**Background**
Research ships need to map the seabed in the deep ocean without a tether. A survey integrator buys an autonomous underwater vehicle for this work. It fits each one to a single ship and customer, and chooses the instruments and software. We expect to build two a year. This is a premium product: reliability and recovery matter more than price, but tooling must suit the volume.

**Goals**
- Work at 6,000 m, and survey at 1.5 m/s for 20 hours on an average of 1.3 kW.
- Hover, move sideways and turn on the spot.
- Image the seabed to both sides, look ahead, measure speed and water properties, and keep an acoustic link. Instruments must be exchangeable without rewiring.
- Surface unaided after a leak, a power or control failure, or an overdue dive. Then be found by radio and light for a week, with the antenna 0.3 m clear of the hull, and by sound for two months.

**Constraints**
- At most 7.2 m long, 1.2 m wide, 1.45 m high and 4.2 t in air.
- Lifted at two points by the ship's spreader bar, adjustable from 2.5 to 3.5 m. Allow 2 g and 10° of swing.
- The structure must divide into units under 4 m for overhaul ashore.
- In the hangar, the starboard side stands near a wall: electronics must come out from above, batteries from above or to port.
- 100 V system. The ship's charger gives 40 A; recharge within 10 hours without opening a housing.
- A person alongside must be able to stop the drives from outside. Nothing may drop on deck.
- Seawater, −2 to 35 °C, and strong sun on deck.
- The maker is a subsea equipment workshop that machines, cuts, forms, welds and assembles metals and plastics. Foundries, moulders, composite shops, coaters and electronics suppliers are within reach.

# The design

## What 6,000 m and a crane ask for

The sea presses with about 61 MPa. Anything hollow needs a thick wall; anything solid, flooded or oil-filled needs none. The crane sets the other large load: 3,700 kg at 2 g is 36 kN on each of two lifting points. With 10° of swing I take 38 kN. Energy is 1.3 kW × 20 h = 26 kWh.

## Keeping the pressure out of the hull

| Choice | Taken | Rejected, and why |
|---|---|---|
| Hull | Flooded frame with two small pressure vessels | One 1 m pressure hull. With the vessels' wall ratio it weighs 1,980 kg/m and displaces only 807 kg/m |
| Buoyancy | Polypropylene panels hollowed for syntactic foam | Solid polypropylene lifts 0.12 kg per litre; foam of 510 kg/m³ lifts 0.52 |
| Steering | Four fixed stern pods and four tunnel thrusters | Moving fins. At a lift coefficient of 0.8, a 0.17 m² fin gives about 160 N at 1.5 m/s, but 18 N at 0.5 m/s and nothing in hover |
| Thruster | Oil-filled, direct drive | A dry housing. The sea would push a 20 mm shaft seat inward with 19 kN |

The hull is 6.5 m long and 1 m across. Its titanium frame is 500 mm square and comes apart at x = 1,235 and 4,545 mm from the nose, so the longest unit is 3.31 m. Batteries lie low, vessels above them, and there is more foam above than below. That keeps it upright, because nothing else controls roll.

## Two vessels for computers and drives

Each tube is 256 mm outside and 170 mm inside. At its 172 mm seal bore the hoop stress is 2 × 61 × 128² / (128² − 86²) = 222 MPa. With the axial load that is equivalent to 193 MPa, against a yield of 275. The 40 mm lid flange carries 1.42 MN at the spigot, or 66 MPa in mean shear. Each lid has two O-rings.

The computers ride in the forward vessel and the drives in the after one. Each set sits on its own aluminium rack, which lies on thermal pads in the tube and draws out with its lid.

## Plastic that shrinks on metal that does not

Cold and pressure shrink polypropylene by about 0.75% against titanium. A panel clamped hard would load its bolts or crack. So every panel bolt has a shoulder that tightens on metal, and the panel can slide beneath its head. Where three lugs hold a panel, one close-fitting bolt locates it and the other two let it slide. The worst flank bolt sees 2.3 mm of movement, in a hole with 2.5 mm of play each way. Seams are 6 mm wide.

In the sun the plastic grows instead. The tail cone can lengthen by about 4 mm, so the tail cap stands 5 mm clear of it.

## One thruster, eight places

The motor gives 4 N m continuously and 10 N m at peak. At 2,000 rpm, 4 N m is 838 W. The three propeller types are pitched to absorb 4 N m at full speed, which is to be tested.

- **Thrust:** momentum theory caps an open propeller at (2 × 1,028 × 0.034 × 838²)^⅓ ≈ 370 N. A pair of 6002 bearings takes it both ways.
- **Torque:** 10 N m on a 12 mm shaft puts 1,670 N on the key, or about 70 MPa on its hub side.
- **Oil:** a sprung rolling diaphragm keeps it about 0.3 bar above the sea, so the lip seal never carries depth pressure.
- **Cruise:** with an assumed drag coefficient of 0.2, drag is 0.5 × 1,028 × 1.5² × 0.785 × 0.2 = 182 N, or 45 N per pod. At 40% overall efficiency this needs about 680 W.

## From hook to frame

Each post goes up through a 100 × 80 mm beam, and its head bears underneath. The side load is 6.6 kN. Where the 62 mm shank leaves the beam, bending and pull give 137 MPa. Above the collar, the 45 mm neck sees about 135 MPa. Held at its ends, the beam sees about 150 MPa beside its bore: (18.7 kN × 240 mm + 1.6 kN m) / 40,500 mm³.

The longerons are 100 × 100 × 10 angles. Diagonals beside each joint let them carry the overhangs as chords. Each joint has eight M16 bolts and two dowels. I estimate 18 kN on the worst bolt, still to be proved by a load test.

## Making two a year

Injection moulds do not pay at this volume. Cutting, turning and welding do most of the work.

| Pieces | Material | Process, and what it asks |
|---|---|---|
| Longerons | Titanium grade 2 | Sawn and welded; drilled after welding |
| Ribs, bulkheads, trays, flanges | Titanium, 10 mm | Laser-cut flat |
| Joint plates | Titanium, 18 mm | Cut from 20 mm; faced, drilled and reamed after welding |
| Vessels, thruster bodies, posts | Titanium | Turned; round forms |
| Panels, nose, tail, fairing | Polypropylene | Routed; rounded inner corners |
| Fins | Phenolic laminate, 15 mm | Routed |
| Propellers, latch leaves | Stainless 316 | Investment cast; draft on the blades |
| Shafts, panel bolts | Stainless 316 | Turned |
| Nose funnel | Stainless 316, 2 mm | Spun; 5 mm bends |
| Tail cap, compensator pistons | Acetal | Turned |
| Drop weights | Mild steel | Turned and painted |

Batteries, foam, motors, bearings, seals, instruments, connectors and releases are bought.

## Leads, stopping and coming home

Six 5 kWh packs meet in a fused power box. Eight motors at 9 A draw 72 A through an 80 A fuse. Oil-filled junction boxes distribute power and signals, and keyed wet-mate plugs let the integrator change instruments.

Without a light ahead the camera would be blind in the dark, so it carries eight white LEDs of 2.5 W round its lens, fed through its own lead. With half of their 2,000 lm in a beam of 60° (0.84 sr), they give 1,200 cd. If a fifth of the light is lost in each metre out and back, 5 m ahead counts as 1,200 / 5² × 0.8¹⁰ ≈ 5 lx, and the camera needs 0.1. Their 20 W are part of the 24 V side's 12 A, or 288 W; propulsion leaves 1,300 − 680 − 170 = 450 W for it.

Behind the port disc is the charge socket, whose run plug makes the system live; the data socket is to starboard. A magnet at either disc opens the main contactor.

Each drop weight is 44 kg, or 38 kg in water. A timer with its own cell releases it when the healthy signal stops or time runs out. Above 5 m, a depth switch and a mechanical catch both prevent release. The timer also frees a mast that rises 340 mm.

## Closing it up, and getting back in

1. Weld the three frames; build and fill the thrusters; close and vacuum-test the vessels.
2. Bolt the sections together; fit posts, thrusters, nose and tail.
3. Load boxes, releases and weights; close the keel; load batteries and frame foam.
4. Close the deck at bow and stern. On each flank, fit the wired panels first, while their plugs can be reached, then the others.
5. Lower in the vessels; fit hatches, mast and fairing.

To reach a vessel, the antenna, fairing, shackle and deck leaves come off, then two or three hatches, the foam blocks under them and the one on the vessel. With its plugs out, four bolts free it. Batteries take longer. The hatches, the vessel or foam above, the port panels and the side foam come off, and the lower cables are moved aside. Each 38 kg pack then lifts over the longeron's edge and slides out to port. The wall keeps a second carrier from its starboard end, so a hoist above the open hatches lifts it by two M10 eyes, 200 mm apart on its middle line. Two aluminium rails of 1,300 × 60 × 10 mm, to be shipped with the vehicle but not in the model yet, go in under it from port. Stops beneath them straddle the port longeron's edge, and a trolley carries their outer ends. Halfway along the free 800 mm, the pack bends each with 186 N × 800 mm / 4 / 1,000 mm³ = 37 MPa.

## Does it meet the brief?

| Target | Verdict |
|---|---|
| 6,000 m | To be tested; the tube has 1.43 on yield, but the lids' bending round their ports has to be worked out first |
| 20 h at 1.3 kW, 100 V | 30 kWh rated against 26; usable capacity in the cold to be tested, and cells added if it is under 87% |
| 1.5 m/s | To be tested |
| Hover, sideways, turn | Thrusters act on each motion; control to be tested |
| Instruments | Each function has an instrument on a keyed plug, met; the camera's view 5 m ahead by its own lamps to be tested, as silt lit so near the lens may veil it, and 5 m is only 3.3 s of warning at 1.5 m/s. The stopping distance has to be worked out, and a forward sonar added if it is longer |
| Size | Met: 6.50 × 1.00 × 1.27 m over posts and speed log, with the mast down, within 7.2 × 1.2 × 1.45 m |
| Mass | Met: 3.7 t against 4.2 |
| Lift | Points 3.115 m apart, within 2.5 to 3.5: met; strength awaits a proof load. The shackles' working load of 3.2 t, or 31 kN, is under the 38 kN: larger ones, with post eyes to suit, must come first |
| Units under 4 m | Met: 3.31 m |
| Hangar access | Vessels upward: met, 256 mm wide through 300 mm between the longerons. Batteries to port: to be tested with hoist and rails, the cables moved aside and the starboard foam taken out through the top |
| Recharge | About 7.5 h at 4 kW; end-of-charge taper to be tested |
| Unaided ascent | To be tested |
| Recovery | Antenna top 437 mm above the hull and 325 mm above the fairing, against 300: met; cells rated 10 days for radio and light against 7, 90 for sound against about 60 |
| Outside stop, no drop on deck | To be tested |
| −2 to 35 °C, sun | Clearances provided; to be tested. The polypropylene needs a UV-stabilised grade, not yet specified. In seawater, 316 can corrode in crevices, more so against titanium: a better alloy for bolts and shafts, or set times to replace them, must be chosen before release |
| Premium cost | Not costed |

I see three weak spots, all still open. The centre of buoyancy is only an estimated 18 mm above the centre of mass; four pods at 4 N m would heel the hull by about 1.4°. The buyer has yet to say whether the side-scan sonar allows that; if not, ballast must go lower. It is about 12 kg heavy at the surface, so it sinks unless driven or lightened. Crew would then hook it on beside turning propellers, so each dive ends by dropping both weights. At 50 m on the way up, the mission computer ends the healthy signal to both timers. The vertical thrusters keep the vehicle there until both weights have gone, and then the main contactor opens. It floats with 2 × 38 − 12 = 64 kg to spare, drives off. If one weight still hangs after ten minutes, the contactor opens all the same; 38 − 12 = 26 kg then float it, with one end low. This sequence is to be tested. It takes two new weights and three burn wires a dive, one of them for the mast. Quick access to the two wires in the releases is missed: the fairing and two hatches at each end must come off. A release that takes its wire from below, through the weight's bore, has to be worked out. The weights hang 379 mm below the hull's axis, so without them the 18 mm shrinks to (3,700 × 18 − 76 × 379) / 3,612 ≈ 10 mm. Afloat, the fairing's ridge leaves the water and its lift is lost too, so the rest has to be worked out, and ballast added low down if it is too little; then floating upright must be tested. At depth it becomes about 11 kg light, and holding it down costs an estimated 0.17 kW. The buyer must still choose between that and more trim plates, which make it heavier at the surface.

## Two wires out of reach

The release that takes its wire from below is not yet in the model that follows. It holds up delivery.

design.py (build123d, millimetres) builds the pieces and their assembly, and ends with product, the parts list, where each made piece names the folder of its shop programs. Part 1 of 4:

FILE: design.py
"""Klavesin-2R-PM deep-sea survey vehicle: a flooded titanium frame clad in foam-backed panels, with eight thrusters.

Hull coordinates: x aft of the nose, y to starboard, z up from the hull's axis.
"""

import functools
import math
from collections import namedtuple

from build123d import *


# ---------------------------------------------------------------- hull
LENGTH = 6500
HULL_R = 500
AXIS_HEIGHT = 570  # the speed log's tip is the lowest point
NOSE_LINE = [(2, 140), (53, 224), (131, 303), (263, 388), (421, 451), (578, 487), (710, HULL_R)]
SHOULDER_X, SHOULDER_R = 5148, 1000  # where body and tail cone would meet, and the blend between them
TAIL_X, TAIL_R = 6487, 100
CONE = math.atan2(HULL_R - TAIL_R, TAIL_X - SHOULDER_X)
SEAMS = [313, 710, 1235, 1800, 2360, 2980, 3520, 4040, 4545, 5000, 5610]  # bay n lies between seams n - 1 and n
BAYS = range(1, len(SEAMS))
GAP = 3  # half a seam: the panels shrink at depth
CAP_APEX_X, CAP_ANGLE = 740, 33.5  # the four planes that bound the nose cap
CAP_ROOT_R = 10
CAVITY = 250  # half the width of the frame
FOAM_DENSITY = 510  # kg/m3: syntactic foam for 6000 m
FOAM_W, FOAM_H, FOAM_R, FOAM_PLAY = 310, 205, 31.5, 0.5  # wider than the frame's openings, which keep the blocks in
FOAM_WING, FOAM_CROWN = (466, 170), (200, 222)  # width and height of the steps by which a block follows the skin
FOAM_BOSS, FOAM_LEAD_IN = 36, 10  # the plastic left to each side of a bolt; the chamfer that guides a panel onto its block
FLANK_FOAM = [(972, 240), (1420, 360), (1820, 520), (2390, 265), (2815, 150), (3010, 480), (3540, 480), (4060, 270), (4567, 410), (5018, 150)]  # front end, length
DECK_FOAM = [(740, 180), (1420, 360), (1820, 520), (2505, 455), (3000, 500), (3540, 480), (4060, 270), (4820, 150), (5018, 150)]
KEEL_FOAM = [(740, 180), (3540, 480), (4820, 150), (5018, 150)]  # less below than above, so it floats upright

BOLT_ROW, RECESS_D, RECESS_FLOOR = 190, 50, 293
FLANK_BOLTS = [363, 757, 909, 988, 1151, 1461, 2077, 2471, 2886, 3060, 3459, 3585, 3974, 4295, 4768, 5050, 5262, 5362, 5537]
FLOOD_X, FLOOD_Y, FLOOD_FLOOR = 615, 273, 335
# At 6000 m and 2 C polypropylene shrinks 0.75% against titanium. Every panel bolt seats its shoulder on metal and lets the panel slide
PIN_D, PIN_L, PIN_THREAD, PIN_HEAD = 14, RECESS_FLOOR - CAVITY, 12, (30, 3, 9)  # the head: across, flange, height
CLOSE_HOLE, FLANK_HOLE = 14.5, 19  # a flank panel moves 2.3 at most on a bolt
LUG_X = [(375, 510, 650), (770, 970, 1175), (1295, 1515, 1740), (1890, 2080, 2300), (2420, 2670, 2890),
         (3040, 3250, 3460), (3640, 3780, 3980), (4100, 4290, 4485), (4605, 4770, 4940), (5060, 5220, 5380)]  # the middle lug of a bay locates its deck or keel panel
LUG_SIZE, LUG_PIN, LUG_ROOM, LUG_NOTCH = (30, 20, 40), 25, 45, (54, 60)
LUG_HOLE, LUG_HOLE_RISE = 22, 3.3  # on the outer lugs a panel moves 1.9 of 2.3 lengthwise, and lifts 0.7
LUG_PLAY, KEEL_BORE_PLAY = 1.5, 4  # across, between the heads of its bolts, where a panel grows in the sun; round the weights and the Doppler log
# The deck panels over the vessels are hatches: they lift off while the flanks stay on. Their bolts lie under the fairing and the latch leaves
HATCH_BOLTS, HATCH_LUGS = [1320, 1890, 2320, 2400, 2890, 3020, 3460, 3550, 3800, 4435], {3: (1740, 1), 8: (4100, -1)}  # x of a pair of lugs, and the end from which their bolts go in
HATCH_EYES = (-140, 140)  # from a hatch's middle: M12 for lifting eyes
INSERT_D, INSERT_L = 16, 22  # steel threads in the plastic
STEM_L, STEM_THREAD = 40, 48  # two diameters in plastic

LATERAL_X, LATERAL_D = (833, 5460), 200
VERTICAL_X, VERTICAL_D = (1060, 4690), 220
POCKET_X = ((1247, 1400), (4345, 4528))
FLANK_POCKET, DECK_POCKET = 155, (80, 318)
POCKET_FLOOR_R, POCKET_FILLET = 480, 6
LEAF_T, LEAF_RIM, LEAF_SCREW_INSET = 5, 2.5, 13
LEAVES = {"Bow flank latch leaf": (135, 134), "Stern flank latch leaf": (158, 144), "Deck latch leaf": (128, 118)}
BOW_LEAF_ANGLE, STERN_LEAF_ANGLE, DECK_LEAF_ANGLES = 9.5, 8.9, (17.8, 32.4)
SLOT_X, SLOT_Y, SLOT_SIZE, SLOT_R, SLOT_FLOOR = 863, 318, (230, 32), 7, 350
ARRAY_H, ARRAY_RAKE, ARRAY_SCREWS = 21, 25, (-65, 65)  # its height at the lower edge; it looks so many degrees down
ARRAY_PLAY, ARRAY_SLOT, ARRAY_SEAT = 2, 3, 18  # at depth the panel closes 1.4 on its after end and 1 on its after screw
ARRAY_WAY_AFT = 7  # of the flange's hole: the way for its lead passes between two bolts' recesses
LAMP_X, LAMP_Y = 318, 108
DISC_X, DISC_ANGLE, DISC_D, DISC_SEAT_R = 2735, 28.7, 185, 486
DISC_GAP, DISC_PIN_R = 0.5, 76  # under its rim; the holes for a pin spanner
PORT_D, PORT_TOP, PORT_T, PORT_BOLT_R, SOCKET_X = 146, 32, 12, 60, 45  # the socket plate behind each disc
PORT_WAYS = [(SOCKET_X, 36), (-SOCKET_X, 20)]  # x and bore: the plugs of socket and switch pass them
POST_X, POST_D, POST_TOP, POST_PIN_Z, POST_FLATS = (1320, 4435), 45, 700, 680, 30
POST_COLLAR, POST_SHANK, POST_BEADS = 530, 62, ((622, 630), (650, 658))
POST_HEAD, POST_ROOT_R, POST_SCREW_R = (92, 20), 3, 39  # it goes up through its beam, and its head bears under it
SHACKLE_DROOP = 37
MODEM_X, MODEM_D, MODEM_TOP = 515, 160, 507
GUARD_R, GUARD_HEIGHT, GUARD_T, GUARD_POSTS = 73, 75, 8, 6
DOPPLER_X, DOPPLER_D, DOPPLER_TOP = 553, 198, 540
WELL_FLOOR, WELL_BOLT_R, PILLAR_D, LOG_TRAY_L = 385, 55, 20, 150
PYLON_X, PYLON_SIZE, PYLON_FLOOR, PYLON_TOP, PYLON_BOLTS = 340, (110, 30), 370, 450, (338, 384)
PYLON_GRIP, PYLON_WASHER, PYLON_SPRING = 12, (8.4, 21, 4), (8.2, 20, 0.9, 1.1)  # so little plastic shrinks 0.09, which a disc spring takes up
PLUG_WAY = 17  # a sensor's moulded plug, 15.5 across, passes
SENSOR_PLATE_X, SENSOR_PLATE_SIZE, SENSOR_PLATE_T = 315, (164, 80), 8
PROBE_X, PROBE_TOP, PROBE_LEAD_IN = 255, 395, (385, 60)
PROBE_THREAD, PROBE_NUT = (18, 1), (24, 4)  # the plug passes its core of 17
FUNNEL_R, FUNNEL_MOUTH, FUNNEL_THROAT, FUNNEL_DEPTH, FUNNEL_T = 135, 118, 66, 96, 2
FUNNEL_GAP = 2  # behind its rim: the nose cap grows toward it in the sun
CAMERA_D, CAMERA_BORE, CAMERA_BOLT_R = 108, 140, 40
CAMERA_THREAD, CAMERA_NUT = (110, 1.5, 14), (126, 8)  # diameter, pitch and length behind the collar; across and height of the ring nut
CAP_BOLTS = [(y, z) for y in (-60, 60) for z in (-BOLT_ROW, BOLT_ROW)]
ANTENNA_X, ANTENNA_D, ANTENNA_Z = 2440, 56, (566, 597)  # stowed flush with the fairing's crest, on a mast that springs up when the weights fall
MAST_D, MAST_ROD, MAST_FOOT, MAST_STROKE, MAST_BORE = 60, 28, 70, 340, 66
MAST_FLANGE, MAST_SEAT, MAST_SCREW_R = (100, 8), 484, 42
PINGER_Z, PINGER_SIZE = 110, (36, 100)  # on the bow bulkhead
WEIGHT_X, WEIGHT_D, WEIGHT_H, WEIGHT_TOP = (1470, 4300), 175, 238, 260  # drop weights in the keel
WEIGHT_GROOVE, WEIGHT_PIN_R = (16, 20, 10), 50  # under the top, width, depth: the safety catch stands in it

SKIRT_T, BEDDING = 6, 0.1
SKIRT_FOOT = 417  # a narrow flat under each edge
FAIRING_STUDS, FAIRING_SINK, FAIRING_SLIDE = (2080, 3250), 12, 50  # it is set down so far aft and pushed forward: its studs hook into keyholes, where they can slide
KEYHOLE, FAIRING_LOCK = (15, 34, 12), (2710, 602, 120)  # slot, eye, and the slot's run ahead of the stud; x, top and length of the one flush screw that locks it
FAIRING_NOSE = [(1790, 0), (1800, 90), (1832, 198), (1892, 257), (1990, 280)]
FAIRING_TAIL = [(3680, 280), (3800, 252), (3905, 184), (4035, 90), (4068, 0)]
RIDGE_HEIGHTS = [(1770, 0), (1890, 0), (1940, 13), (2025, 62), (2070, 77), (2130, 84), (2450, 92), (3410, 106), (3450, 100), (3610, 26), (3660, 9), (3730, 0), (4090, 0)]
RIDGE_SECTION = [(0, 1), (40, 1), (80, 0.9), (120, 0.6), (160, 0.3), (200, 0.1), (240, 0.02), (280, 0), (320, 0)]  # y, share of the height
RIDGE_STEP = 40

# ---------------------------------------------------------------- frame
PLATE, ANGLE_LEG = 10, 100
INNER = CAVITY - PLATE  # inside the longerons
SPAN = CAVITY - ANGLE_LEG  # half the opening between two longerons
JOINT_X = (SEAMS[2], SEAMS[8])
JOINT_T, JOINT_STOCK = 18, 20  # the joint plates are faced, drilled and reamed after welding
SECTIONS = {"Bow": (SEAMS[0] + PLATE, JOINT_X[0] - JOINT_T), "Middle": (JOINT_X[0] + JOINT_T, JOINT_X[1] - JOINT_T), "Stern": (JOINT_X[1] + JOINT_T, SEAMS[-1] + GAP - PLATE)}
JOINT_WINDOW, JOINT_ROW, JOINT_PITCH, JOINT_THREAD = 190, 216, 330, 16  # two bolts within each longeron
JOINT_BOLTS = [p for a in (-JOINT_PITCH / 2, JOINT_PITCH / 2) for b in (-JOINT_ROW, JOINT_ROW) for p in ((a, b), (b, a))]
JOINT_DOWELS = [(-JOINT_ROW, 30), (JOINT_ROW, 30)]  # off the middle, so a section goes on one way up
BRACE_W, BRACES = 45, {"Short brace": (250, (1087, 1383, 4395)), "Long brace": (750, (4945,))}  # length, and x of the middles: on both flanks, before and behind each joint
FLANGE_L, FLANGE_HOLES, LINER_WALL = 250, (97, 120), 5
BEAM_W, BEAM_H = 100, 80
POST_FOOT = INNER - BEAM_H - POST_HEAD[1] - 6  # under the heads of a post's screws
STAGGER, ACCESS_D = 15, 18  # screws in the floor stand staggered, each under a hole for the driver in the longeron above
UPPER_LANE, LOWER_LANE, END_LANE, LANE_D = (185, 190), (104, 3), (174, 132), 44  # y and z of the cables: through the ribs, and beyond them
SIDE_LANE = (236, -129)  # between the flank panels and the batteries
# Trimmed level in the tank, and 12 kg heavy: the sea gains 2.9% in density and the hull shrinks less, so at 6000 m it is 11 kg light. Without its weights it floats with 64 kg to spare
TRIM_X, TRIM_PLATES, TRIM_SIZE = (1395, 5275), (4, 8), (60, 440)
TRAY_L, RELEASE_TRAY_L = 230, 100
BOW_TRAY_X, FLOOR_TRAY_X = 520, (2411, 3371, 5100)
BOX_Y, BOX_SIZE, BOX_BOLTS, GLAND_H = -60, (170, 150, 110), (100, 55), 22
GLANDS = [(x, BOX_Y + y) for y in (-45, 0, 45) for x in (-60, -20, 20, 60)]
COMPENSATOR_Y, COMPENSATOR_D, COMPENSATOR_H, COMPENSATOR_BOLT = 95, 90, 160, 60
RELEASE_BOLT, TIMER_Y, TIMER_BOLT = 60, 120, 33  # the timer stands to port of the release, the catch hangs to starboard
TIMER_D, TIMER_H, CATCH_SIZE = 50, 150, (90, 56, 50)

# ---------------------------------------------------------------- tail
SPAR_D, SPAR_WALL, SPAR_END, PLUG_T = 90, 8, 6443, 12
QUARTER_BOLTS = [(-30, 240), (30, 240)]
FIN_ROOT, FIN_TIP, FIN_R, FIN_T, FIN_BEVEL = (5780, 6275), (5995, 6490), 555, 15, 3
ROOT_X, ROOT_R, ROOT_RISE, ROOT_T, ROOT_BOLT_PITCH, ROOT_BOLT_RISE = 6077, 90, 62, 3, 53, 22
ROOT_SLOT, ROOT_SLOT_W = (5982, 6196), 22
POD_X, POD_RISE = 6082, 139  # the cone's point under the centre of a pod's dome, and the distance to it
STRUT_T, STRUT_NOTCH = 20, (6074, 6246)
TAIL_CAP_D, TAIL_CAP_RECESS, TAIL_WASHER_T = 135, (58, 20), 3
TAIL_CAP_GAP = 5  # under its flange: the cone grows along the spar in the sun

# ---------------------------------------------------------------- thruster: z runs from the dome's tip to the propeller
POD_R, BAND_BORE, BAND_D, BAND_L = 40, 80.4, 88, 48
HOUSING_Z = (28, 200)
DOME_THREAD, CHAMBER_D, CHAMBER_END, BULKHEAD_END = 68, 50, 68, 78
DOME_SEAT, DOME_FLOOR, PISTON_Z, DOME_KEY = 25.4, 13, 39, 8
SLIP_RING, FOLD_Z = (50, 62, 1), 17.5  # the dome turns on this ring, and not on the rubber
STATOR_D, STATOR_Z, STACK, ROTOR_D, ROTOR_BORE, AIR_GAP, END_TURN = 70, 84, 80, 38, 18, 0.8, 5
BELL_Z, BELL_END, BELL_END_D, ORING_Z, BEARING_Z, SEAL_Z = 172, 245, 44, 178, 180, 237
BEARING_6001, BEARING_6002 = (12, 17.1, 28, 8), (15, 20.4, 32, 9)  # bore, inner ring, outside, width
LIP_Z = BULKHEAD_END - BEARING_6001[3] - 0.4  # the front bearing floats up to this lip
SLEEVE_Z, SLEEVE_D, SEAL_D = BEARING_Z + 2 * BEARING_6002[3], 20, 30
SLEEVE_RING_Z, SLEEVE_GROOVE = 242, (12.5, 2)  # for a cord of 1.5: 17% squeeze
BAND_SCREW_IN, CABLE_Z, LEAD_R = 10, 60, 20.5
CABLE_WAY, CABLE_NOTCH = 16, 30  # the plug, 15.5 across, passes; the cable slides home with its thruster, through a notch in band and strut
GLAND_SEAT, VALVE_SEAT, BLEED_Z = (25, 34), (14, 34), 207  # across, and radius of the floor: the O-rings of penetrator and filling valve lie there
STEP_D, STEP_Z = 71.5, 184  # the bore widens behind the O-ring, so that it passes the screw holes unhurt
BAND_SCREW_Z = (POD_R + BAND_SCREW_IN, HOUSING_Z[1] - BAND_SCREW_IN)
BELL_SCREW_ANGLES = (0, 180, 270)
HUB_Z, HUB_L, HUB_D, HUB_BORE, KEY_L = 248, 38, 34, 12, 20
SHAFT_Z = (69, 297)
STRUT_Z = (POD_R + 2, HOUSING_Z[1] - 2)
STRUT_BOLT_Z, TUNNEL_MID_Z = (100, 175), 60
BLADES, BLADE_EDGE, BLADE_DRAFT = 4, 1.6, 0.02
ROUND_BLADE = [(0.14, 13), (0.28, 27), (0.44, 47), (0.6, 67), (0.74, 78), (0.86, 71), (0.95, 47)]  # share of the radius, width seen along the shaft in per cent of it
BROAD_BLADE = [(0.14, 14), (0.27, 29), (0.42, 46), (0.57, 62), (0.72, 75), (0.85, 75), (0.94, 54)]
BLADE_SECTIONS = [(0.12, 6), (0.35, 5.3), (0.57, 4.4), (0.8, 3.4), (1.02, 2)]  # share of the radius, thickness
# Tip radius, outline, pitch, and the hub's taper (radial, axial). At full speed and standing still each takes the motor's rated 4 N m
PROPELLERS = {"Pod propeller": (96, ROUND_BLADE, 100, (5, 9)), "Lateral propeller": (94, BROAD_BLADE, 90, (3, 3)), "Vertical propeller": (104, BROAD_BLADE, 72, (3, 3))}

# ---------------------------------------------------------------- pressure vessels and batteries
HOLD_X, VESSEL_Z = (1890, 2890, 3890), 115  # three holds between ribs; the vessels lie high enough for the batteries to leave by the side
VESSEL_X, MIDDLE_HOLD = (1910, 3870), (2540, 3243)  # computers, drives; between them lies foam
VESSEL_D, VESSEL_BORE, SEAL_BORE, TUBE_L = 256, 170, 172, 660
LID_T, SPIGOT_L, BOSS_D, BOSS_L, LID_GROOVES, LID_BOLT_R, LID_ROOT_R = 40, 36, 130, 16, (13, 26), 108, 4
END_PLAY = 3  # the blind end floats in its rib
FORE_HOLD, AFT_HOLD = ((x - TUBE_L / 2 - LID_T, x + TUBE_L / 2 + LID_T + END_PLAY) for x in VESSEL_X)
RIB_X = [x for front, back in (FORE_HOLD, MIDDLE_HOLD, AFT_HOLD) for x in (front - PLATE, back)]
MOUNT_BOLTS = [(y, z) for y in (-100, 100) for z in (-35, 35)]  # reached from above
PORT_R, PORT_THREAD = 42, 20
RACK_Y, RACK_W, RACK_L, PAD_T, GUTTER = -55, 116, 500, 2, (16, -75)  # the gutter's width, and y of its roof
RING_T, RING_BOLT_R, GUIDE_T, RACK_BOLTS = 8, 71, 10, [(-19, -67), (19, -67)]
SLOT_ROW, SLOT_PITCH, SLOT_FIRST, SLOT_SCREW = 29, 86, 155, 35
BOARD_D, BOARD_T, STANDOFF_L = 130, 1.6, 20
BOARD_HOLES = [(-50, -20), (50, -20), (0, 52)]
BOARD_PLUGS = [(-25, 35), (25, 35), (0, -52)]  # supply and CAN; stop loop and outputs; leak probes
BATTERY_SIZE, BATTERY_OFFSET, BATTERY_BOLT, BATTERY_FOOT = (340, 444, 140), 174, 130, 16
BATTERY_X = [x + way * BATTERY_OFFSET for x in HOLD_X for way in (-1, 1)]
FRAME_FOAM = {  # the rooms that the frame leaves for foam: x, y and z, from and to
    **{name: [(hold, (side * VESSEL_D / 2, side * CAVITY), (BATTERY_SIZE[2] - INNER, SPAN)) for side in (-1, 1) for hold in holds] for name, holds in (("Side foam block", (FORE_HOLD, AFT_HOLD)), ("Short side foam block", [MIDDLE_HOLD]))},
    "Middle foam block": [(MIDDLE_HOLD, (-VESSEL_D / 2 - FOAM_PLAY, VESSEL_D / 2 + FOAM_PLAY), (LOWER_LANE[1] + LANE_D / 2 + 3, CAVITY))],
    "Saddle foam block": [(hold, (-SPAN, SPAN), (SPAN, CAVITY)) for hold in (FORE_HOLD, AFT_HOLD)],
    "Bow foam block": [((SECTIONS["Middle"][0], TRIM_X[0] - TRIM_SIZE[0] / 2), (-SPAN, SPAN), (-CAVITY, POST_FOOT))],
    "Beam foam block": [((WEIGHT_X[1] + RELEASE_TRAY_L / 2, SECTIONS["Middle"][1]), (-SPAN, SPAN), (-CAVITY, POST_FOOT))],
    "Stern foam block": [((VERTICAL_X[1] + FLANGE_L / 2, FLOOR_TRAY_X[2] - TRAY_L / 2), (-SPAN, SPAN), (-CAVITY, CAVITY))],
}

UP = (Align.CENTER, Align.CENTER, Align.MIN)
DOWN = (Align.CENTER, Align.CENTER, Align.MAX)
X, Y, Z = Vector(1, 0, 0), Vector(0, 1, 0), Vector(0, 0, 1)
COARSE = {3: 0.5, 4: 0.7, 5: 0.8, 6: 1, 8: 1.25, 10: 1.5, 12: 1.75, 16: 2, 20: 2.5, 24: 3}
CORE = {3: 2.5, 4: 3.3, 5: 4.2, 6: 5, 8: 6.8, 10: 8.5, 12: 10.2, 16: 14, 20: 17.5, 24: 21}

# ================================================================ features that many pieces share
Drilling = namedtuple("Drilling", "at along d depth tap tap_depth countersink ream pitch", defaults=(0, 0, 0, 0, 0))


def plain(at, along, d, depth, countersink=0):
    return Drilling(Vector(at), Vector(along).normalized(), d, depth, countersink=countersink)


def tapped(at, along, m, length, depth=None, pitch=0):
    """pitch: of a fine thread."""
    return Drilling(Vector(at), Vector(along).normalized(), m - pitch if pitch else CORE[m], depth or length + 3 * COARSE[m], m, length, pitch=pitch)


def reamed(at, along, d, depth):
    return Drilling(Vector(at), Vector(along).normalized(), round(d - 0.3, 1), depth, ream=d)


def drill(holes):
    """Cuts these holes in the part being built; threads stand at their major diameter."""
    for kind in {h[2:] for h in holes}:
        d, depth, tap, tap_depth, sink, ream, _ = kind
        with Locations(*[Plane(h.at, z_dir=h.along).location for h in holes if h[2:] == kind]):
            Cylinder((ream or d) / 2, depth, align=UP, mode=Mode.SUBTRACT)
            if tap:
                Cylinder(tap / 2, tap_depth, align=UP, mode=Mode.SUBTRACT)
            if sink:
                Cone(sink / 2, 0, sink / 2, align=UP, mode=Mode.SUBTRACT)


def outline(points, plane=Plane.XY):
    """A face through these corners; a third number reaches its corner by an arc of that radius."""
    with BuildSketch(plane) as sketch:
        with BuildLine():
            for a, b in zip(points, points[1:] + points[:1]):
                if len(b) > 2:
                    RadiusArc(a[:2], b[:2], b[2])
                else:
                    Line(a[:2], b)
        make_face()
    return sketch.sketch


def turned(points):
    """Adds the solid of revolution of these (radius, z) corners to the part being built."""
    revolve(outline(points, Plane.XZ), Axis.Z)


def facing(origin, z_dir, y_dir=None):
    """The place whose z axis points along z_dir."""
    return Plane(origin, x_dir=Vector(y_dir).cross(Vector(z_dir)) if y_dir else None, z_dir=z_dir).location


def seat(h):
    """The place of a screw that goes into this hole."""
    return facing(h.at, -h.along)


def polar(r, degrees):
    return r * math.cos(math.radians(degrees)), r * math.sin(math.radians(degrees))


def between(rows, x):
    """Straight interpolation in a table of (x, value)."""
    (a, u), (b, v) = next(pair for pair in zip(rows, rows[1:]) if x <= pair[1][0])
    return u + (v - u) * (x - a) / (b - a)


# ================================================================ the hull's form
@functools.cache
def hull_line():
    """The meridian, as (x, radius)."""
    reach = SHOULDER_R * math.tan(CONE / 2)
    blend = (SHOULDER_X - reach, HULL_R), (SHOULDER_X + reach * math.cos(CONE), HULL_R - reach * math.sin(CONE))
    with BuildLine() as line:
        Spline(*NOSE_LINE, tangents=((1, 2), (1, 0)))
        Line(NOSE_LINE[-1], blend[0])
        RadiusArc(*blend, SHOULDER_R)
        Line(blend[1], (TAIL_X, TAIL_R))
    return line.edges().sort_by(Axis.X)


@functools.cache
def hull_body():
    with BuildPart() as hull:
        with BuildSketch():
            with BuildLine():
                add(hull_line())
                Polyline((TAIL_X, TAIL_R), (TAIL_X, 0), (NOSE_LINE[0][0], 0), NOSE_LINE[0])
            make_face()
        revolve(axis=Axis.X)
    return hull.part


def hull_point(x, y):
    """The point of the upper skin over (x, y), and its outward normal."""
    edge = next(e for e in hull_line() if x <= max((e @ 0).X, (e @ 1).X))
    low, high = (0, 1) if (edge @ 0).X < (edge @ 1).X else (1, 0)
    for _ in range(30):
        low, high = ((low + high) / 2, high) if (edge @ ((low + high) / 2)).X < x else (low, (low + high) / 2)
    r, tangent = (edge @ low).Y, edge % low
    z = math.sqrt(r * r - y * y)
    return Vector(x, y, z), Vector(-tangent.Y / tangent.X, y / r, z / r).normalized()


def on_cone(x, along=0, rise=0):
    """(x, radius) of a point that lies along and above the tail cone's meridian from station x."""
    r = TAIL_R + (TAIL_X - x) * math.tan(CONE)
    return x + along * math.cos(CONE) + rise * math.sin(CONE), r - along * math.sin(CONE) + rise * math.cos(CONE)


def cap_plane(x, side):
    """Height of the nose cap's bounding plane at x: side -1 is the cap's face, 1 the face of the panel behind it."""
    return (CAP_APEX_X - x) * math.tan(math.radians(CAP_ANGLE)) + side * GAP / math.cos(math.radians(CAP_ANGLE))


def quadrant(x0, x1, floor):
    """The room of one panel between two lengthwise seams, with its middle upward."""
    back, top = GAP * math.sqrt(2), HULL_R + 20
    with BuildPart() as room:
        with BuildSketch(Plane.YZ.offset(x0)):
            Polygon((back - floor, floor), (floor - back, floor), (top - back, top), (back - top, top), align=None)
        extrude(amount=x1 - x0)
    return room.part


def latch_pocket(x0, x1, y0, y1):
    with BuildPart() as pocket:
        with Locations(((x0 + x1) / 2, (y0 + y1) / 2, CAVITY)):
            Box(x1 - x0, y1 - y0, HULL_R - CAVITY + 30, align=UP)
        with Locations(((x0 + x1) / 2, 0, 0)):
            Cylinder(POCKET_FLOOR_R, x1 - x0 + 2, rotation=(0, 90, 0), mode=Mode.SUBTRACT)
        fillet(pocket.edges() - pocket.faces().sort_by(Axis.Z)[-1].edges(), POCKET_FILLET)
    return pocket.part


# ================================================================ hull panels
# Each is drawn with its middle upward. bores: (x, d); wells: (x, y, length, width, corner radius, floor); recesses: (x, y, floor);
# from inside, hollows: (x, length, width, height), sinks: (x, y, d, floor), and reliefs: (x, y, length, width, corner radius, floor).
Panel = namedtuple("Panel", "bay holes recesses bores wells pockets hollows sinks reliefs disc", defaults=((), 0))


def in_bay(bay, stations):
    return [x for x in stations if SEAMS[bay - 1] < x < SEAMS[bay]]


HATCHES = [bay for bay in BAYS if in_bay(bay, HATCH_BOLTS)]


def foam_steps(x, length, bosses, crowned):
    """A block and its pocket, as (middle, length, width, height): a core, wings between the bolts' bosses, and a crown."""
    stops = [x - FOAM_BOSS, *sorted(b for b in bosses if x - FOAM_BOSS < b < x + length + FOAM_BOSS), x + length + FOAM_BOSS]
    wings = [((a + b) / 2, b - a - 2 * FOAM_BOSS, *FOAM_WING) for a, b in zip(stops, stops[1:]) if b - a > 2 * FOAM_BOSS + 3 * FOAM_R]
    return ((x + length / 2, length, FOAM_W, FOAM_H), *wings, *[(x + length / 2, length, *FOAM_CROWN)] * crowned)


def foam_in(bay, where):
    """The blocks of one panel, as (name, steps). In the middle bays those of flanks and hatches are stepped."""
    blocks = []
    for x, length in {"flank": FLANK_FOAM, "keel": KEEL_FOAM}.get(where, DECK_FOAM):
        if not in_bay(bay, [x]):
            continue
        if where == "deck" and bay in HATCHES:
            bosses = HATCH_BOLTS + [lug for lug, _ in HATCH_LUGS.values()]
            blocks.append((f"Hatch foam block {bay}", foam_steps(x, length, bosses, not in_bay(bay, [*FAIRING_STUDS, FAIRING_LOCK[0]]))))
        elif where == "flank" and 3 <= bay <= 9 and length > 200:
            blocks.append((f"Flank foam block {bay}", foam_steps(x, length, FLANK_BOLTS, True)))
        else:
            blocks.append((f"Foam block {length}", ((x + length / 2, length, FOAM_W, FOAM_H),)))
    return blocks


def hollows_for(bay, where):
    return [step for _, steps in foam_in(bay, where) for step in steps]


def leaf_places(station, flank):
    """The latch leaves of one panel: (kind, place), in pairs with their hooks toward each other."""
    x = sum(POCKET_X[station]) / 2
    if flank:
        kind, angle = (("Bow flank latch leaf", BOW_LEAF_ANGLE), ("Stern flank latch leaf", STERN_LEAF_ANGLE))[station]
        pairs = [(-angle, angle)]
    else:
        kind, pairs = "Deck latch leaf", [DECK_LEAF_ANGLES, (-DECK_LEAF_ANGLES[1], -DECK_LEAF_ANGLES[0])]
    return [(kind, Pos(x, 0, 0) * Rot(-a, 0, 0) * Rot(0, 0, turn)) for pair in pairs for a, turn in zip(pair, (180, 0))]


def leaf_screws(kind, radius):
    """The two screws at a leaf's outer corners, on a cylinder of that radius."""
    length, width = LEAVES[kind]
    lean = math.degrees(math.asin((width / 2 - LEAF_SCREW_INSET) / POCKET_FLOOR_R))
    return [Rot(-lean, 0, 0) * Pos(side * (length / 2 - LEAF_SCREW_INSET), 0, radius) for side in (-1, 1)]


def z_of(place):
    return Plane(place).z_dir


def latch_features(bay, flank):
    stations = [k for k, (x0, _) in enumerate(POCKET_X) if in_bay(bay, [x0])]
    rows = [(-FLANK_POCKET, FLANK_POCKET)] if flank else [DECK_POCKET, (-DECK_POCKET[1], -DECK_POCKET[0])]
    screws = [place * screw for k in stations for kind, place in leaf_places(k, flank) for screw in leaf_screws(kind, POCKET_FLOOR_R)]
    return [(*POCKET_X[k], *row) for k in stations for row in rows], [tapped(s.position, -z_of(s), 6, 23) for s in screws]


def lamp_place(hand):
    return facing(*hull_point(LAMP_X, hand * LAMP_Y))


def disc_place(hand):
    return Pos(DISC_X, 0, 0) * Rot(-hand * DISC_ANGLE, 0, 0) * Pos(0, 0, DISC_SEAT_R)


def inner_end(place):
    """Where a hole drilled inward from this place reaches a panel's inner face."""
    return place.position - z_of(place) * ((place.position.Z - CAVITY) / z_of(place).Z)


def stem_hole(place):
    """M20 for a fitting's stem, drilled on to the inner face for its cable."""
    return tapped(place.position, -z_of(place), 20, STEM_THREAD, (inner_end(place) - place.position).length + 8)


def array_lead(hand):
    """The ends of the cable way from the frame to a side-scan array."""
    return Vector(LATERAL_X[0] + FLANGE_HOLES[0] + ARRAY_WAY_AFT, hand * FLANGE_HOLES[1], CAVITY), Vector(SLOT_X + 99, hand * (SLOT_Y - 12), SLOT_FLOOR)


def probe_lead():
    return Vector(*PROBE_LEAD_IN, CAVITY), hull_point(PROBE_X, 0)[0]


def cable_way(ends, d, before, past):
    way = (ends[1] - ends[0]).normalized()
    return plain(ends[0] - way * before, way, d, (ends[1] - ends[0]).length + before + past)


def well_bolts(x):
    return [(x + a, b) for a, b in (polar(WELL_BOLT_R, angle) for angle in (0, 120, 240))]


PORT_BOLTS = [polar(PORT_BOLT_R, angle) for angle in (90, 210, 330)]
PORT_FLOOR = PORT_TOP + PORT_T
PORT_WAY_L = 235  # from the disc to past the panel's inner face


def port_holes(hand):
    """Under the socket plate: its screws, and room for the tip of the disc's stem."""
    floor = lambda x, y: (disc_place(hand) * Pos(x, y, -PORT_FLOOR)).position
    inward = -z_of(disc_place(hand))
    return [tapped(floor(x, y), inward, 6, 18) for x, y in PORT_BOLTS] + [plain(floor(0, 0), inward, 18, 10)]


def flank_panel(bay, hand=0):
    """hand: -1 port, 1 starboard, 0 where one panel serves both sides."""
    recesses = [(x, y, RECESS_FLOOR) for x in in_bay(bay, FLANK_BOLTS) for y in (-BOLT_ROW, BOLT_ROW)]
    pockets, holes = latch_features(bay, True)
    holes += [plain((x, y, CAVITY), Z, FLANK_HOLE, PIN_L + 8) for x, y, _ in recesses]
    wells, sinks = [], []
    if in_bay(bay, [FLOOD_X]):
        recesses += [(FLOOD_X, y, FLOOD_FLOOR) for y in (-FLOOD_Y, FLOOD_Y)]
        holes += [plain((FLOOD_X, y, FLOOD_FLOOR), -Z, 14, FLOOD_FLOOR - CAVITY) for y in (-FLOOD_Y, FLOOD_Y)]
        holes.append(stem_hole(lamp_place(hand)))
    if in_bay(bay, [SLOT_X]):
        wells.append((SLOT_X, hand * SLOT_Y, *SLOT_SIZE, SLOT_R, SLOT_FLOOR))
        holes.append(cable_way(array_lead(hand), 20, 20, 19))
        sinks.append((array_lead(hand)[0].X + 2, array_lead(hand)[0].Y + 2 * hand, RECESS_D, CAVITY + 20))  # gives the slanted drill a start
        holes += [tapped((SLOT_X + x, hand * SLOT_Y, SLOT_FLOOR), -Z, 5, 14) for x in ARRAY_SCREWS]
    disc = hand if in_bay(bay, [DISC_X]) else 0
    if disc:
        holes += port_holes(hand)
        mouth = inner_end(disc_place(hand))
        sinks += [(mouth.X + x, mouth.Y, RECESS_D, CAVITY + 20) for x, _ in PORT_WAYS]  # the leads turn here
    return Panel(bay, holes, recesses, [(x, LATERAL_D) for x in in_bay(bay, LATERAL_X)], wells, pockets, hollows_for(bay, "flank"), sinks, disc=disc)


def lugs(bay, where):
    """The lugs under a deck or keel panel, as (x, y, the way that the bolt's head faces). Of three, the one to port locates the panel."""
    if where == "deck" and bay in HATCHES:
        return [(x, y, X * end) for x, end in filter(None, [HATCH_LUGS.get(bay)]) for y in (-BOLT_ROW, BOLT_ROW)]
    return [(x, side * BOLT_ROW, Y * side) for x, side in zip(LUG_X[bay - 1], (1, -1, 1))]


LUG_SEAT = LUG_SIZE[1] / 2 + PIN_L  # from a lug's middle to its bolt's head, which is reached through a seam face
FAIRING_SEAT = CAVITY + FOAM_H + FAIRING_SINK
PYLON_SEAT = PYLON_FLOOR - PYLON_GRIP
MAST_SCREWS = [(0, -MAST_SCREW_R), (0, MAST_SCREW_R)]


def deck_panel(bay, where="both"):
    """where: "deck", "keel", or "both" where one panel serves above and below."""
    pockets, holes = latch_features(bay, False)
    bores, hollows, recesses, wells, sinks, reliefs = [(x, VERTICAL_D) for x in in_bay(bay, VERTICAL_X)], hollows_for(bay, where), [], [], [], []
    for x, y, way in lugs(bay, where):
        d, rise = (CLOSE_HOLE, 0) if way.Y < 0 else (LUG_HOLE, LUG_HOLE_RISE)
        head = Vector(x, y - way.Y * LUG_PLAY / 2, CAVITY + LUG_PIN + rise) + way * LUG_SEAT
        notch = head + way * (LUG_NOTCH[1] / 2)
        sinks.append((x, y, RECESS_D, CAVITY + LUG_ROOM))
        reliefs.append((notch.X, notch.Y, *LUG_NOTCH[:: 1 if way.Y else -1], 10, CAVITY + LUG_ROOM))
        holes.append(plain(head, -way, d, PIN_L))
    if where == "deck":
        recesses = [(x, y, RECESS_FLOOR) for x in in_bay(bay, HATCH_BOLTS) for y in (-BOLT_ROW, BOLT_ROW)]
        holes += [plain((x, y, CAVITY), Z, FLANK_HOLE, PIN_L + 8) for x, y, _ in recesses]
        bores += [(x, POST_SHANK + 4) for x in in_bay(bay, POST_X)]
        if bay in HATCHES and bay not in HATCH_LUGS:
            middle = (SEAMS[bay - 1] + SEAMS[bay]) / 2
            holes += [tapped((middle + x, 0, HULL_R), -Z, 12, HULL_R - CAVITY - FOAM_H + 5) for x in HATCH_EYES]
        for x in in_bay(bay, [ANTENNA_X]):
            bores.append((x, MAST_BORE))
            wells.append((x, 0, MAST_FLANGE[0] + 4, MAST_FLANGE[0] + 4, MAST_FLANGE[0] / 2 + 2, MAST_SEAT))
            holes += [tapped((x, y, MAST_SEAT), -Z, 6, 20) for _, y in MAST_SCREWS]
        for x in in_bay(bay, FAIRING_STUDS):
            slot, eye, run = KEYHOLE
            hollows.append((x + FAIRING_SLIDE / 2, FAIRING_SLIDE + 2 * FOAM_R, 2 * FOAM_R + 7, FOAM_H + FAIRING_SINK))
            wells += [(x + (FAIRING_SLIDE - run) / 2, 0, FAIRING_SLIDE + run + slot, slot, slot / 2, FAIRING_SEAT - 1), (x + FAIRING_SLIDE, 0, eye, eye, eye / 2, FAIRING_SEAT - 1)]
        holes += [tapped((x, 0, HULL_R), -Z, INSERT_D, INSERT_L + 4) for x in in_bay(bay, FAIRING_LOCK[:1])]
    if where == "keel":
        bores += [(x, WEIGHT_D + 2 * KEEL_BORE_PLAY) for x in in_bay(bay, WEIGHT_X)]
        reliefs += [(x, -TIMER_Y, CATCH_SIZE[0] + 10, CATCH_SIZE[1] + 24, 10, CAVITY + CATCH_SIZE[2] + 5) for x in in_bay(bay, WEIGHT_X)]
    if bay == 1 and where == "deck":
        wells.append((MODEM_X, 0, MODEM_D + 2, MODEM_D + 2, MODEM_D / 2 + 1, WELL_FLOOR))
        holes += [plain((x, y, CAVITY), Z, PILLAR_D + 1.5, WELL_FLOOR - CAVITY + 8) for x, y in [*well_bolts(MODEM_X), (MODEM_X, 0)]]
    if bay == 1 and where == "keel":
        bores.append((DOPPLER_X, DOPPLER_D + 2 * KEEL_BORE_PLAY))
        wells.append((PYLON_X, 0, PYLON_SIZE[0] + 2, PYLON_SIZE[1] + 2, PYLON_SIZE[1] / 2 + 1, PYLON_FLOOR))
        sinks += [(x, 0, PYLON_WASHER[1] + 3, PYLON_SEAT) for x in PYLON_BOLTS]
        holes += [plain((x, 0, PYLON_FLOOR), -Z, 9, PYLON_GRIP + 4) for x in PYLON_BOLTS] + [plain((sum(PYLON_BOLTS) / 2, 0, CAVITY), Z, PLUG_WAY, PYLON_FLOOR - CAVITY + 8)]
        holes.append(cable_way(probe_lead(), 20, 12, 26))
    return Panel(bay, holes, recesses, bores, wells, pockets, hollows, sinks, reliefs)


def well_outline(x, y, length, width, radius, floor):
    with BuildSketch(Plane.XY.offset(floor)) as sketch:
        with Locations((x, y)):
            if length == 2 * radius:
                Circle(radius)
            elif width == 2 * radius:
                SlotOverall(length, width)
            else:
                RectangleRounded(length, width, radius)
    return sketch.sketch


def make_panel(panel):
    x0, x1 = SEAMS[panel.bay - 1] + GAP, SEAMS[panel.bay] - GAP
    with BuildPart() as part:
        add(quadrant(0 if panel.bay == 1 else x0, x1, CAVITY))
        add(hull_body(), mode=Mode.INTERSECT)
        if panel.bay == 1:  # the seat of the nose cap
            with BuildSketch(Plane.XZ) as cap:
                Polygon((0, 0), (x0, 0), (x0, cap_plane(x0, 1)), (0, cap_plane(0, 1)), align=None)
                fillet(cap.vertices().group_by(Axis.X)[-1].sort_by(Axis.Y)[-1], CAP_ROOT_R)
            extrude(amount=HULL_R, both=True, mode=Mode.SUBTRACT)
        for x, y, floor in panel.recesses:
            with Locations((x, y, floor)):
                Cylinder(RECESS_D / 2, HULL_R, align=UP, mode=Mode.SUBTRACT)
        for x, d in panel.bores:
            with Locations((x, 0, 0)):
                Cylinder(d / 2, HULL_R + 10, align=UP, mode=Mode.SUBTRACT)
        for well in panel.wells:
            extrude(well_outline(*well), HULL_R, mode=Mode.SUBTRACT)
        for pocket in panel.pockets:
            add(latch_pocket(*pocket), mode=Mode.SUBTRACT)
        for x, length, width, height in panel.hollows:
            extrude(well_outline(x, 0, length, width, FOAM_R, CAVITY), height, mode=Mode.SUBTRACT)
        for x, y, d, floor in panel.sinks:
            with Locations((x, y, floor)):
                Cylinder(d / 2, floor, align=DOWN, mode=Mode.SUBTRACT)
        for relief in panel.reliefs:
            extrude(well_outline(*relief), -relief[-1], mode=Mode.SUBTRACT)
        if panel.disc:
            with Locations(disc_place(panel.disc)):
                for d, floor in ((DISC_D + 2, DISC_GAP), (PORT_D + 4, PORT_FLOOR)):
                    with Locations((0, 0, -floor)):
                        Cylinder(d / 2, floor + 30, align=UP, mode=Mode.SUBTRACT)
                for x, d in PORT_WAYS:
                    with Locations((x, 0, 0)):
                        Cylinder(d / 2, PORT_WAY_L, align=DOWN, mode=Mode.SUBTRACT)
        drill(panel.holes)
    return part.part


def make_flank_panel(bay, hand=0):
    return make_panel(flank_panel(bay, hand))


def make_deck_panel(bay, where="both"):
    return make_panel(deck_panel(bay, where))


PANEL_FOAM = [(k, bay, *block) for k, where in enumerate(("deck", "flank", "keel", "flank")) for bay in BAYS for block in foam_in(bay, where)]  # side of the hull, bay, name, steps


@functools.cache
def make_panel_foam(name):
    """About the middle of its core. A hatch comes down over its block, so this has a lead-in."""
    steps = next(steps for _, _, known, steps in PANEL_FOAM if known == name)
    with BuildPart() as block:
        for x, length, width, height in steps:
            with BuildPart() as step:
                extrude(well_outline(x - steps[0][0], 0, length - 2 * FOAM_PLAY, width - 2 * FOAM_PLAY, FOAM_R, 0), height - FOAM_PLAY)
                if name.startswith("Hatch"):
                    chamfer(step.faces().sort_by(Axis.Z)[-1].edges(), FOAM_LEAD_IN)
    return block.part


@functools.cache
def make_frame_foam(name):
    length, width, height = (abs(b - a) - play * FOAM_PLAY for (a, b), play in zip(FRAME_FOAM[name][0], (2, 2, 1)))
    with BuildPart() as block:
        Box(length, width, height, align=UP)
        if name == "Middle foam block":  # a tongue at each end lies in a rib's saddle
            with BuildSketch(Plane.YZ):
                with Locations((0, VESSEL_Z - FRAME_FOAM[name][0][2][0])):
                    Circle(BOSS_D / 2)
            extrude(amount=length / 2 + PLATE, both=True)
        if name == "Saddle foam block":  # it lies on a vessel
            with Locations((0, 0, VESSEL_Z - SPAN)):
                Cylinder(VESSEL_D / 2 + FOAM_PLAY, length, rotation=(0, 90, 0), mode=Mode.SUBTRACT)
    return block.part


FUNNEL_SLOPE = (FUNNEL_MOUTH - FUNNEL_THROAT) / FUNNEL_DEPTH
CAP_FACE_X, CAP_MOUTH = FUNNEL_T + FUNNEL_GAP, FUNNEL_MOUTH + 5  # clear of the funnel's rim and bend
CAP_THROAT_X = CAP_FACE_X + (CAP_MOUTH - CAMERA_BORE / 2) / FUNNEL_SLOPE
CAP_HOLES = [tapped((SEAMS[0], y, z), -X, INSERT_D, INSERT_L + 4) for y, z in CAP_BOLTS]


def make_nose_cap():
    with BuildPart() as cap:
        for x in (0, SEAMS[0]):
            with BuildSketch(Plane.YZ.offset(x)):
                Rectangle(2 * cap_plane(x, -1), 2 * cap_plane(x, -1))
        loft(ruled=True)
        add(hull_body(), mode=Mode.INTERSECT)
        revolve(outline([(0, 0), (0, HULL_R), (CAP_FACE_X, HULL_R), (CAP_FACE_X, CAP_MOUTH), (CAP_THROAT_X, CAMERA_BORE / 2), (SEAMS[0], CAMERA_BORE / 2), (SEAMS[0], 0)]), Axis.X, mode=Mode.SUBTRACT)
        drill(CAP_HOLES)
    return cap.part


QUARTER_X, QUARTER_FLOOR = SEAMS[-1] + GAP, SPAR_D / 2 + 0.5
QUARTER_HOLES = [tapped((QUARTER_X, y, z), X, INSERT_D, INSERT_L + 4) for y, z in QUARTER_BOLTS]


def make_tail_quarter():
    with BuildPart() as quarter:
        add(quadrant(QUARTER_X, LENGTH, QUARTER_FLOOR))
        add(hull_body(), mode=Mode.INTERSECT)
        with BuildSketch():
            with Locations((sum(ROOT_SLOT) / 2, 0)):
                RectangleRounded(ROOT_SLOT[1] - ROOT_SLOT[0], ROOT_SLOT_W, 10)  # for the fin's root plates
        extrude(amount=HULL_R, mode=Mode.SUBTRACT)
        for angle in (-45, 45):
            with BuildSketch(Plane.XY.rotated((angle, 0, 0))):
                with Locations((sum(STRUT_NOTCH) / 2, 0)):
                    RectangleRounded(STRUT_NOTCH[1] - STRUT_NOTCH[0], STRUT_T + 2, 10)  # half of each pod strut
            extrude(amount=HULL_R, mode=Mode.SUBTRACT)
        drill(QUARTER_HOLES)
    return quarter.part


@functools.cache
def fairing_body():
    """The skirt with its ridge, before it is trimmed."""
    section = [(-y, share) for y, share in RIDGE_SECTION[:0:-1]] + RIDGE_SECTION
    with BuildPart() as body:
        for x in range(RIDGE_HEIGHTS[0][0], RIDGE_HEIGHTS[-1][0] + 1, RIDGE_STEP):
            points = [(y, math.sqrt((HULL_R + SKIRT_T) ** 2 - y * y) + share * between(RIDGE_HEIGHTS, x)) for y, share in section]
            with BuildSketch(Plane.YZ.offset(x)):
                with BuildLine():
                    add(Edge.make_spline([Vector(p) for p in points], parameters=list(range(len(points)))))
                    Polyline(points[-1], (points[-1][0], CAVITY), (points[0][0], CAVITY), points[0])
                make_face()
        loft()
    return body.part


def fairing_outline():
    with BuildSketch() as plan:
        with BuildLine():
            Spline(*FAIRING_NOSE, tangents=((0, 1), (1, 0)))
            Line(FAIRING_NOSE[-1], FAIRING_TAIL[0])
            Spline(*FAIRING_TAIL, tangents=((1, 0), (0, -1)))
            mirror(about=Plane.XZ)
        make_face()
    return plan.sketch

ANTENNA_BORE = ANTENNA_D + 6
INSERT_ROOM = (30, FAIRING_SEAT + PIN_L)
LOCK_HOLE = plain((FAIRING_LOCK[0], 0, FAIRING_LOCK[1]), -Z, 11, FAIRING_LOCK[1] - HULL_R + 6, 23.4)
STUD_HOLES = [tapped((x, 0, INSERT_ROOM[1]), Z, INSERT_D, INSERT_L + 4) for x in FAIRING_STUDS]


def make_dorsal_fairing():
    with BuildPart() as fairing:
        extrude(Pos(0, 0, SKIRT_FOOT) * fairing_outline(), HULL_R, dir=Z)
        add(fairing_body(), mode=Mode.INTERSECT)
        with Locations((LENGTH / 2, 0, 0)):
            Cylinder(HULL_R + BEDDING, LENGTH, rotation=(0, 90, 0), mode=Mode.SUBTRACT)
        for stations, (d, roof) in (([ANTENNA_X], (ANTENNA_BORE, 2 * HULL_R)), (FAIRING_STUDS, INSERT_ROOM)):
            with Locations(*[(x, 0, 0) for x in stations]):
                Cylinder(d / 2, roof, align=UP, mode=Mode.SUBTRACT)
        drill(STUD_HOLES)
        with Locations(LOCK_HOLE.at):
            CounterSinkHole(LOCK_HOLE.d / 2, LOCK_HOLE.countersink / 2, LOCK_HOLE.depth, 90)
    return fairing.part


# ================================================================ fittings on the skin
def hull_shell(r0, r1, length):
    with BuildPart() as shell:
        with BuildSketch(Plane.YZ):
            Circle(r1)
            Circle(r0, mode=Mode.SUBTRACT)
        extrude(amount=length, both=True)
    return shell.part


def raised(plan, height):
    """The part of this plan that stands up to height above the pocket's floor."""
    with BuildPart() as land:
        extrude(plan, HULL_R, dir=Z)
        add(hull_shell(POCKET_FLOOR_R, POCKET_FLOOR_R + height, HULL_R), mode=Mode.INTERSECT)
    return land.part


def leaf_holes(kind):
    return [plain(s.position, -z_of(s), 6.6, LEAF_T + 4) for s in leaf_screws(kind, POCKET_FLOOR_R + LEAF_T + 1)]


def make_latch_leaf(kind, drilled=True):
    """Drawn about the hull's axis, its hook toward -y."""
    # A fixed plate with a hook, without lever or bail. Those on deck cover the bolts of the end hatches
    length, width = LEAVES[kind]
    with BuildSketch() as plate:
        RectangleRounded(length, width, 8)
    with BuildSketch() as relief:
        RectangleRounded(length, width, 8)
        RectangleRounded(length - 10, width - 10, 4, mode=Mode.SUBTRACT)  # rim
        with Locations((0, width / 2 - 22)):
            SlotOverall(length / 2, 6)  # grip rib
    with BuildPart() as leaf:
        add(raised(plate.sketch, LEAF_T))
        add(raised(relief.sketch, LEAF_T + LEAF_RIM))
        foot = math.sqrt((POCKET_FLOOR_R + 2) ** 2 - (width / 2 - 10) ** 2)
        with BuildSketch(Plane.YZ) as hook:
            Polygon((10 - width / 2, foot), (70 - width / 2, POCKET_FLOOR_R + 2), (70 - width / 2, POCKET_FLOOR_R + 4), (34 - width / 2, foot + 9), (28 - width / 2, foot + 16), (10 - width / 2, foot + 15), align=None)
            fillet(hook.vertices().sort_by(Axis.Y)[-2:], 4)
        extrude(amount=28, both=True)
        if drilled:
            drill(leaf_holes(kind))
    return leaf.part


def stud(m, pitch, shoulder, length):
    """The corners of a threaded end below a shoulder, with its lead-in and relief."""
    root, relief = m / 2 - round(0.73 * pitch, 1), round(1.65 * pitch, 1)
    return [(0, shoulder - length), (root, shoulder - length), (m / 2, shoulder - length + m / 2 - root), (m / 2, shoulder - relief), (root, shoulder - relief), (root, shoulder)]


PANEL_BOLT_PROFILE = [*stud(10, 1.5, -PIN_L, PIN_THREAD), (PIN_D / 2 - 0.3, -PIN_L), (PIN_D / 2, 0.3 - PIN_L), (PIN_D / 2, 0), (PIN_HEAD[0] / 2, 0), (PIN_HEAD[0] / 2, PIN_HEAD[1]), (9, PIN_HEAD[1]), (9, PIN_HEAD[2]), (0, PIN_HEAD[2])]
PANEL_BOLT_KEY = 15


def make_panel_bolt():
    """Its shoulder is tightened against metal, so the plastic under its head may shrink and slide."""
    with BuildPart() as bolt:
        turned(PANEL_BOLT_PROFILE)
        with BuildSketch(Plane.XY.offset(PIN_HEAD[1])):
            Circle(PIN_HEAD[0] / 2)
            RegularPolygon(PANEL_BOLT_KEY / 2, 6, major_radius=False, mode=Mode.SUBTRACT)
        extrude(amount=PIN_HEAD[2], mode=Mode.SUBTRACT)
    return bolt.part


DISC_STUD = stud(16, 2, -PORT_TOP, PORT_T + 3)
DISC_PROFILE = [*DISC_STUD, (15, -PORT_TOP), (15, 0), (DISC_D / 2, 0), (DISC_D / 2, 6), (DISC_D / 2 - 3, 9), (61, 9), (59, 11), (32, 11), (30, 13), (0, 13)]
DISC_HOLES = [plain((side * DISC_PIN_R, 0, 9), -Z, 5, 5) for side in (-1, 1)]


def make_flank_disc():
    """Screws into the socket plate and covers it; a magnet works the arming switch through it."""
    with BuildPart() as disc:
        turned(DISC_PROFILE)
        drill(DISC_HOLES)
    return disc.part


SWITCH_D, SWITCH_L = 10, PORT_FLOOR - 3
SOCKET_THREAD, SOCKET_H, SOCKET_FLANGE = (24, 1.5), (6, 18, 29), (32, 8)  # heights of its nut, its barrel, and its plug
PORT_HOLES = [tapped((0, 0, PORT_T), -Z, 16, PORT_T + 5, PORT_T + 10), plain((SOCKET_X, 0, PORT_T), -Z, SOCKET_THREAD[0] + 0.5, PORT_T + 9), plain((-SOCKET_X, 0, PORT_T), -Z, SWITCH_D, PORT_T + 5),
              *[plain((x, y, PORT_T), -Z, 7.5, PORT_T + 4) for x, y in PORT_BOLTS]]


def make_socket_plate():
    """Carries an arming switch and a socket: for the charger to port, for data to starboard. Both go in from behind, so no lead passes it."""
    with BuildPart() as plate:
        Cylinder(PORT_D / 2, PORT_T, align=UP)
        drill(PORT_HOLES)
    return plate.part


PILLAR_L = WELL_FLOOR - CAVITY
PILLAR_PROFILE = [(5.5, 0), (PILLAR_D / 2 - 0.5, 0), (PILLAR_D / 2, 0.5), (PILLAR_D / 2, PILLAR_L - 0.5), (PILLAR_D / 2 - 0.5, PILLAR_L), (5.5, PILLAR_L)]


def make_sensor_pillar():
    """The screws of the modem and the Doppler log clamp these, and no plastic."""
    with BuildPart() as pillar:
        turned(PILLAR_PROFILE)
    return pillar.part


POST_SEAT, SHANK_R = INNER - BEAM_H, POST_SHANK / 2 - 0.03
POST_PROFILE = [(0, POST_SEAT - POST_HEAD[1]), (POST_HEAD[0] / 2 - 1, POST_SEAT - POST_HEAD[1]), (POST_HEAD[0] / 2, POST_SEAT - POST_HEAD[1] + 1), (POST_HEAD[0] / 2, POST_SEAT),
                (SHANK_R + POST_ROOT_R, POST_SEAT), (SHANK_R, POST_SEAT + POST_ROOT_R, POST_ROOT_R), (SHANK_R, POST_COLLAR - 2), (SHANK_R - 2, POST_COLLAR),
                (POST_D / 2 + POST_ROOT_R, POST_COLLAR), (POST_D / 2, POST_COLLAR + POST_ROOT_R, POST_ROOT_R),
                *[p for low, high in POST_BEADS for p in ((POST_D / 2, low), (27, low), (27, high), (POST_D / 2, high))], (20, 661), (20, POST_TOP - 3), (17, POST_TOP), (0, POST_TOP)]
POST_SCREWS = [(0, -POST_SCREW_R), (0, POST_SCREW_R)]  # they only keep it from dropping and turning
POST_FLAT_Z = POST_PIN_Z - 16
POST_HOLES = [plain((0, -POST_FLATS / 2, POST_PIN_Z), Y, 12.5, POST_FLATS + 5), *[plain((x, y, POST_SEAT - POST_HEAD[1]), Z, 6.6, POST_HEAD[1] + 3) for x, y in POST_SCREWS]]


def make_lifting_post():
    """Takes half the vehicle from a spreader bar. At 2 g and a swing of 10 degrees (38 kN, 2.9 kN m): 137 MPa where it leaves its socket, 135 above the collar."""
    with BuildPart() as post:
        turned(POST_PROFILE)
        with Locations(*[(0, side * (POST_FLATS / 2 + 10), POST_FLAT_Z) for side in (-1, 1)]):
            Box(POST_D, 20, 50, align=UP, mode=Mode.SUBTRACT)
        drill(POST_HOLES)
    return post.part


GUARD_POINTS = [polar(GUARD_R, 360 / GUARD_POSTS * k) for k in range(GUARD_POSTS)]
GUARD_HOLES = [plain((x, y, GUARD_T), -Z, 5.5, GUARD_T + 3, 11.2) for x, y in GUARD_POINTS]
GUARD_POST_PROFILE = [(0, -10), (2.2, -10), (3, -9.2), (3, -2), (2.3, -2), (2.3, 0), (5, 0), (5, GUARD_HEIGHT), (0, GUARD_HEIGHT)]
GUARD_POST_HOLES = [tapped((0, 0, GUARD_HEIGHT), -Z, 5, 11)]


def make_guard_ring():
    with BuildPart() as ring:
        with BuildSketch():
            Circle(GUARD_R + 10)
            Circle(GUARD_R - 8, mode=Mode.SUBTRACT)
        extrude(amount=GUARD_T)
        drill(GUARD_HOLES)
    return ring.part


def make_guard_post():
    with BuildPart() as post:
        turned(GUARD_POST_PROFILE)
        drill(GUARD_POST_HOLES)
    return post.part


PYLON_H = PYLON_TOP - PYLON_FLOOR
PYLON_HOLES = [plain((x - PYLON_X, 0, PYLON_H), -Z, d, PYLON_H + 6) for x, d in (*((x, 9) for x in PYLON_BOLTS), (sum(PYLON_BOLTS) / 2, PLUG_WAY))]
SENSOR_PLATE_HOLES = [tapped((PROBE_X - SENSOR_PLATE_X, 0, SENSOR_PLATE_T), -Z, PROBE_THREAD[0], SENSOR_PLATE_T + 4, SENSOR_PLATE_T + 10, PROBE_THREAD[1])]


def make_sensor_pylon():
    with BuildPart() as pylon:
        with BuildSketch():
            SlotOverall(*PYLON_SIZE)
        extrude(amount=PYLON_H)
        drill(PYLON_HOLES)
    return pylon.part


def make_sensor_plate():
    with BuildPart() as plate:
        with BuildSketch():
            RectangleRounded(*SENSOR_PLATE_SIZE, 30)
            for h in PYLON_HOLES:
                with Locations((h.at.X + PYLON_X - SENSOR_PLATE_X, 0)):
                    Circle(h.d / 2, mode=Mode.SUBTRACT)
        extrude(amount=SENSOR_PLATE_T)
        drill(SENSOR_PLATE_HOLES)
    return plate.part


FUNNEL_HOLE, FUNNEL_BEND = CAMERA_THREAD[0] + 0.4, 5


def funnel_line():
    """The bright face of the funnel, from its floor to its rim."""
    with BuildLine() as line:
        FilletPolyline((FUNNEL_HOLE / 2, 0), (FUNNEL_THROAT, 0), (FUNNEL_MOUTH, FUNNEL_DEPTH), (FUNNEL_R, FUNNEL_DEPTH), radius=FUNNEL_BEND)
    return line.wire()


def make_nose_funnel():
    with BuildPart() as funnel:
        with BuildSketch(Plane.XZ):
            add(Face(funnel_line().offset_2d(FUNNEL_T, side=Side.RIGHT, closed=True)))
        revolve(axis=Axis.Z)
    return funnel.part


TAIL_CAP_L, TAIL_CAP_NECK = LENGTH - SPAR_END - PLUG_T, TAIL_X - SPAR_END - PLUG_T + TAIL_CAP_GAP
TAIL_CAP_FLOOR = TAIL_CAP_L - TAIL_CAP_RECESS[1]
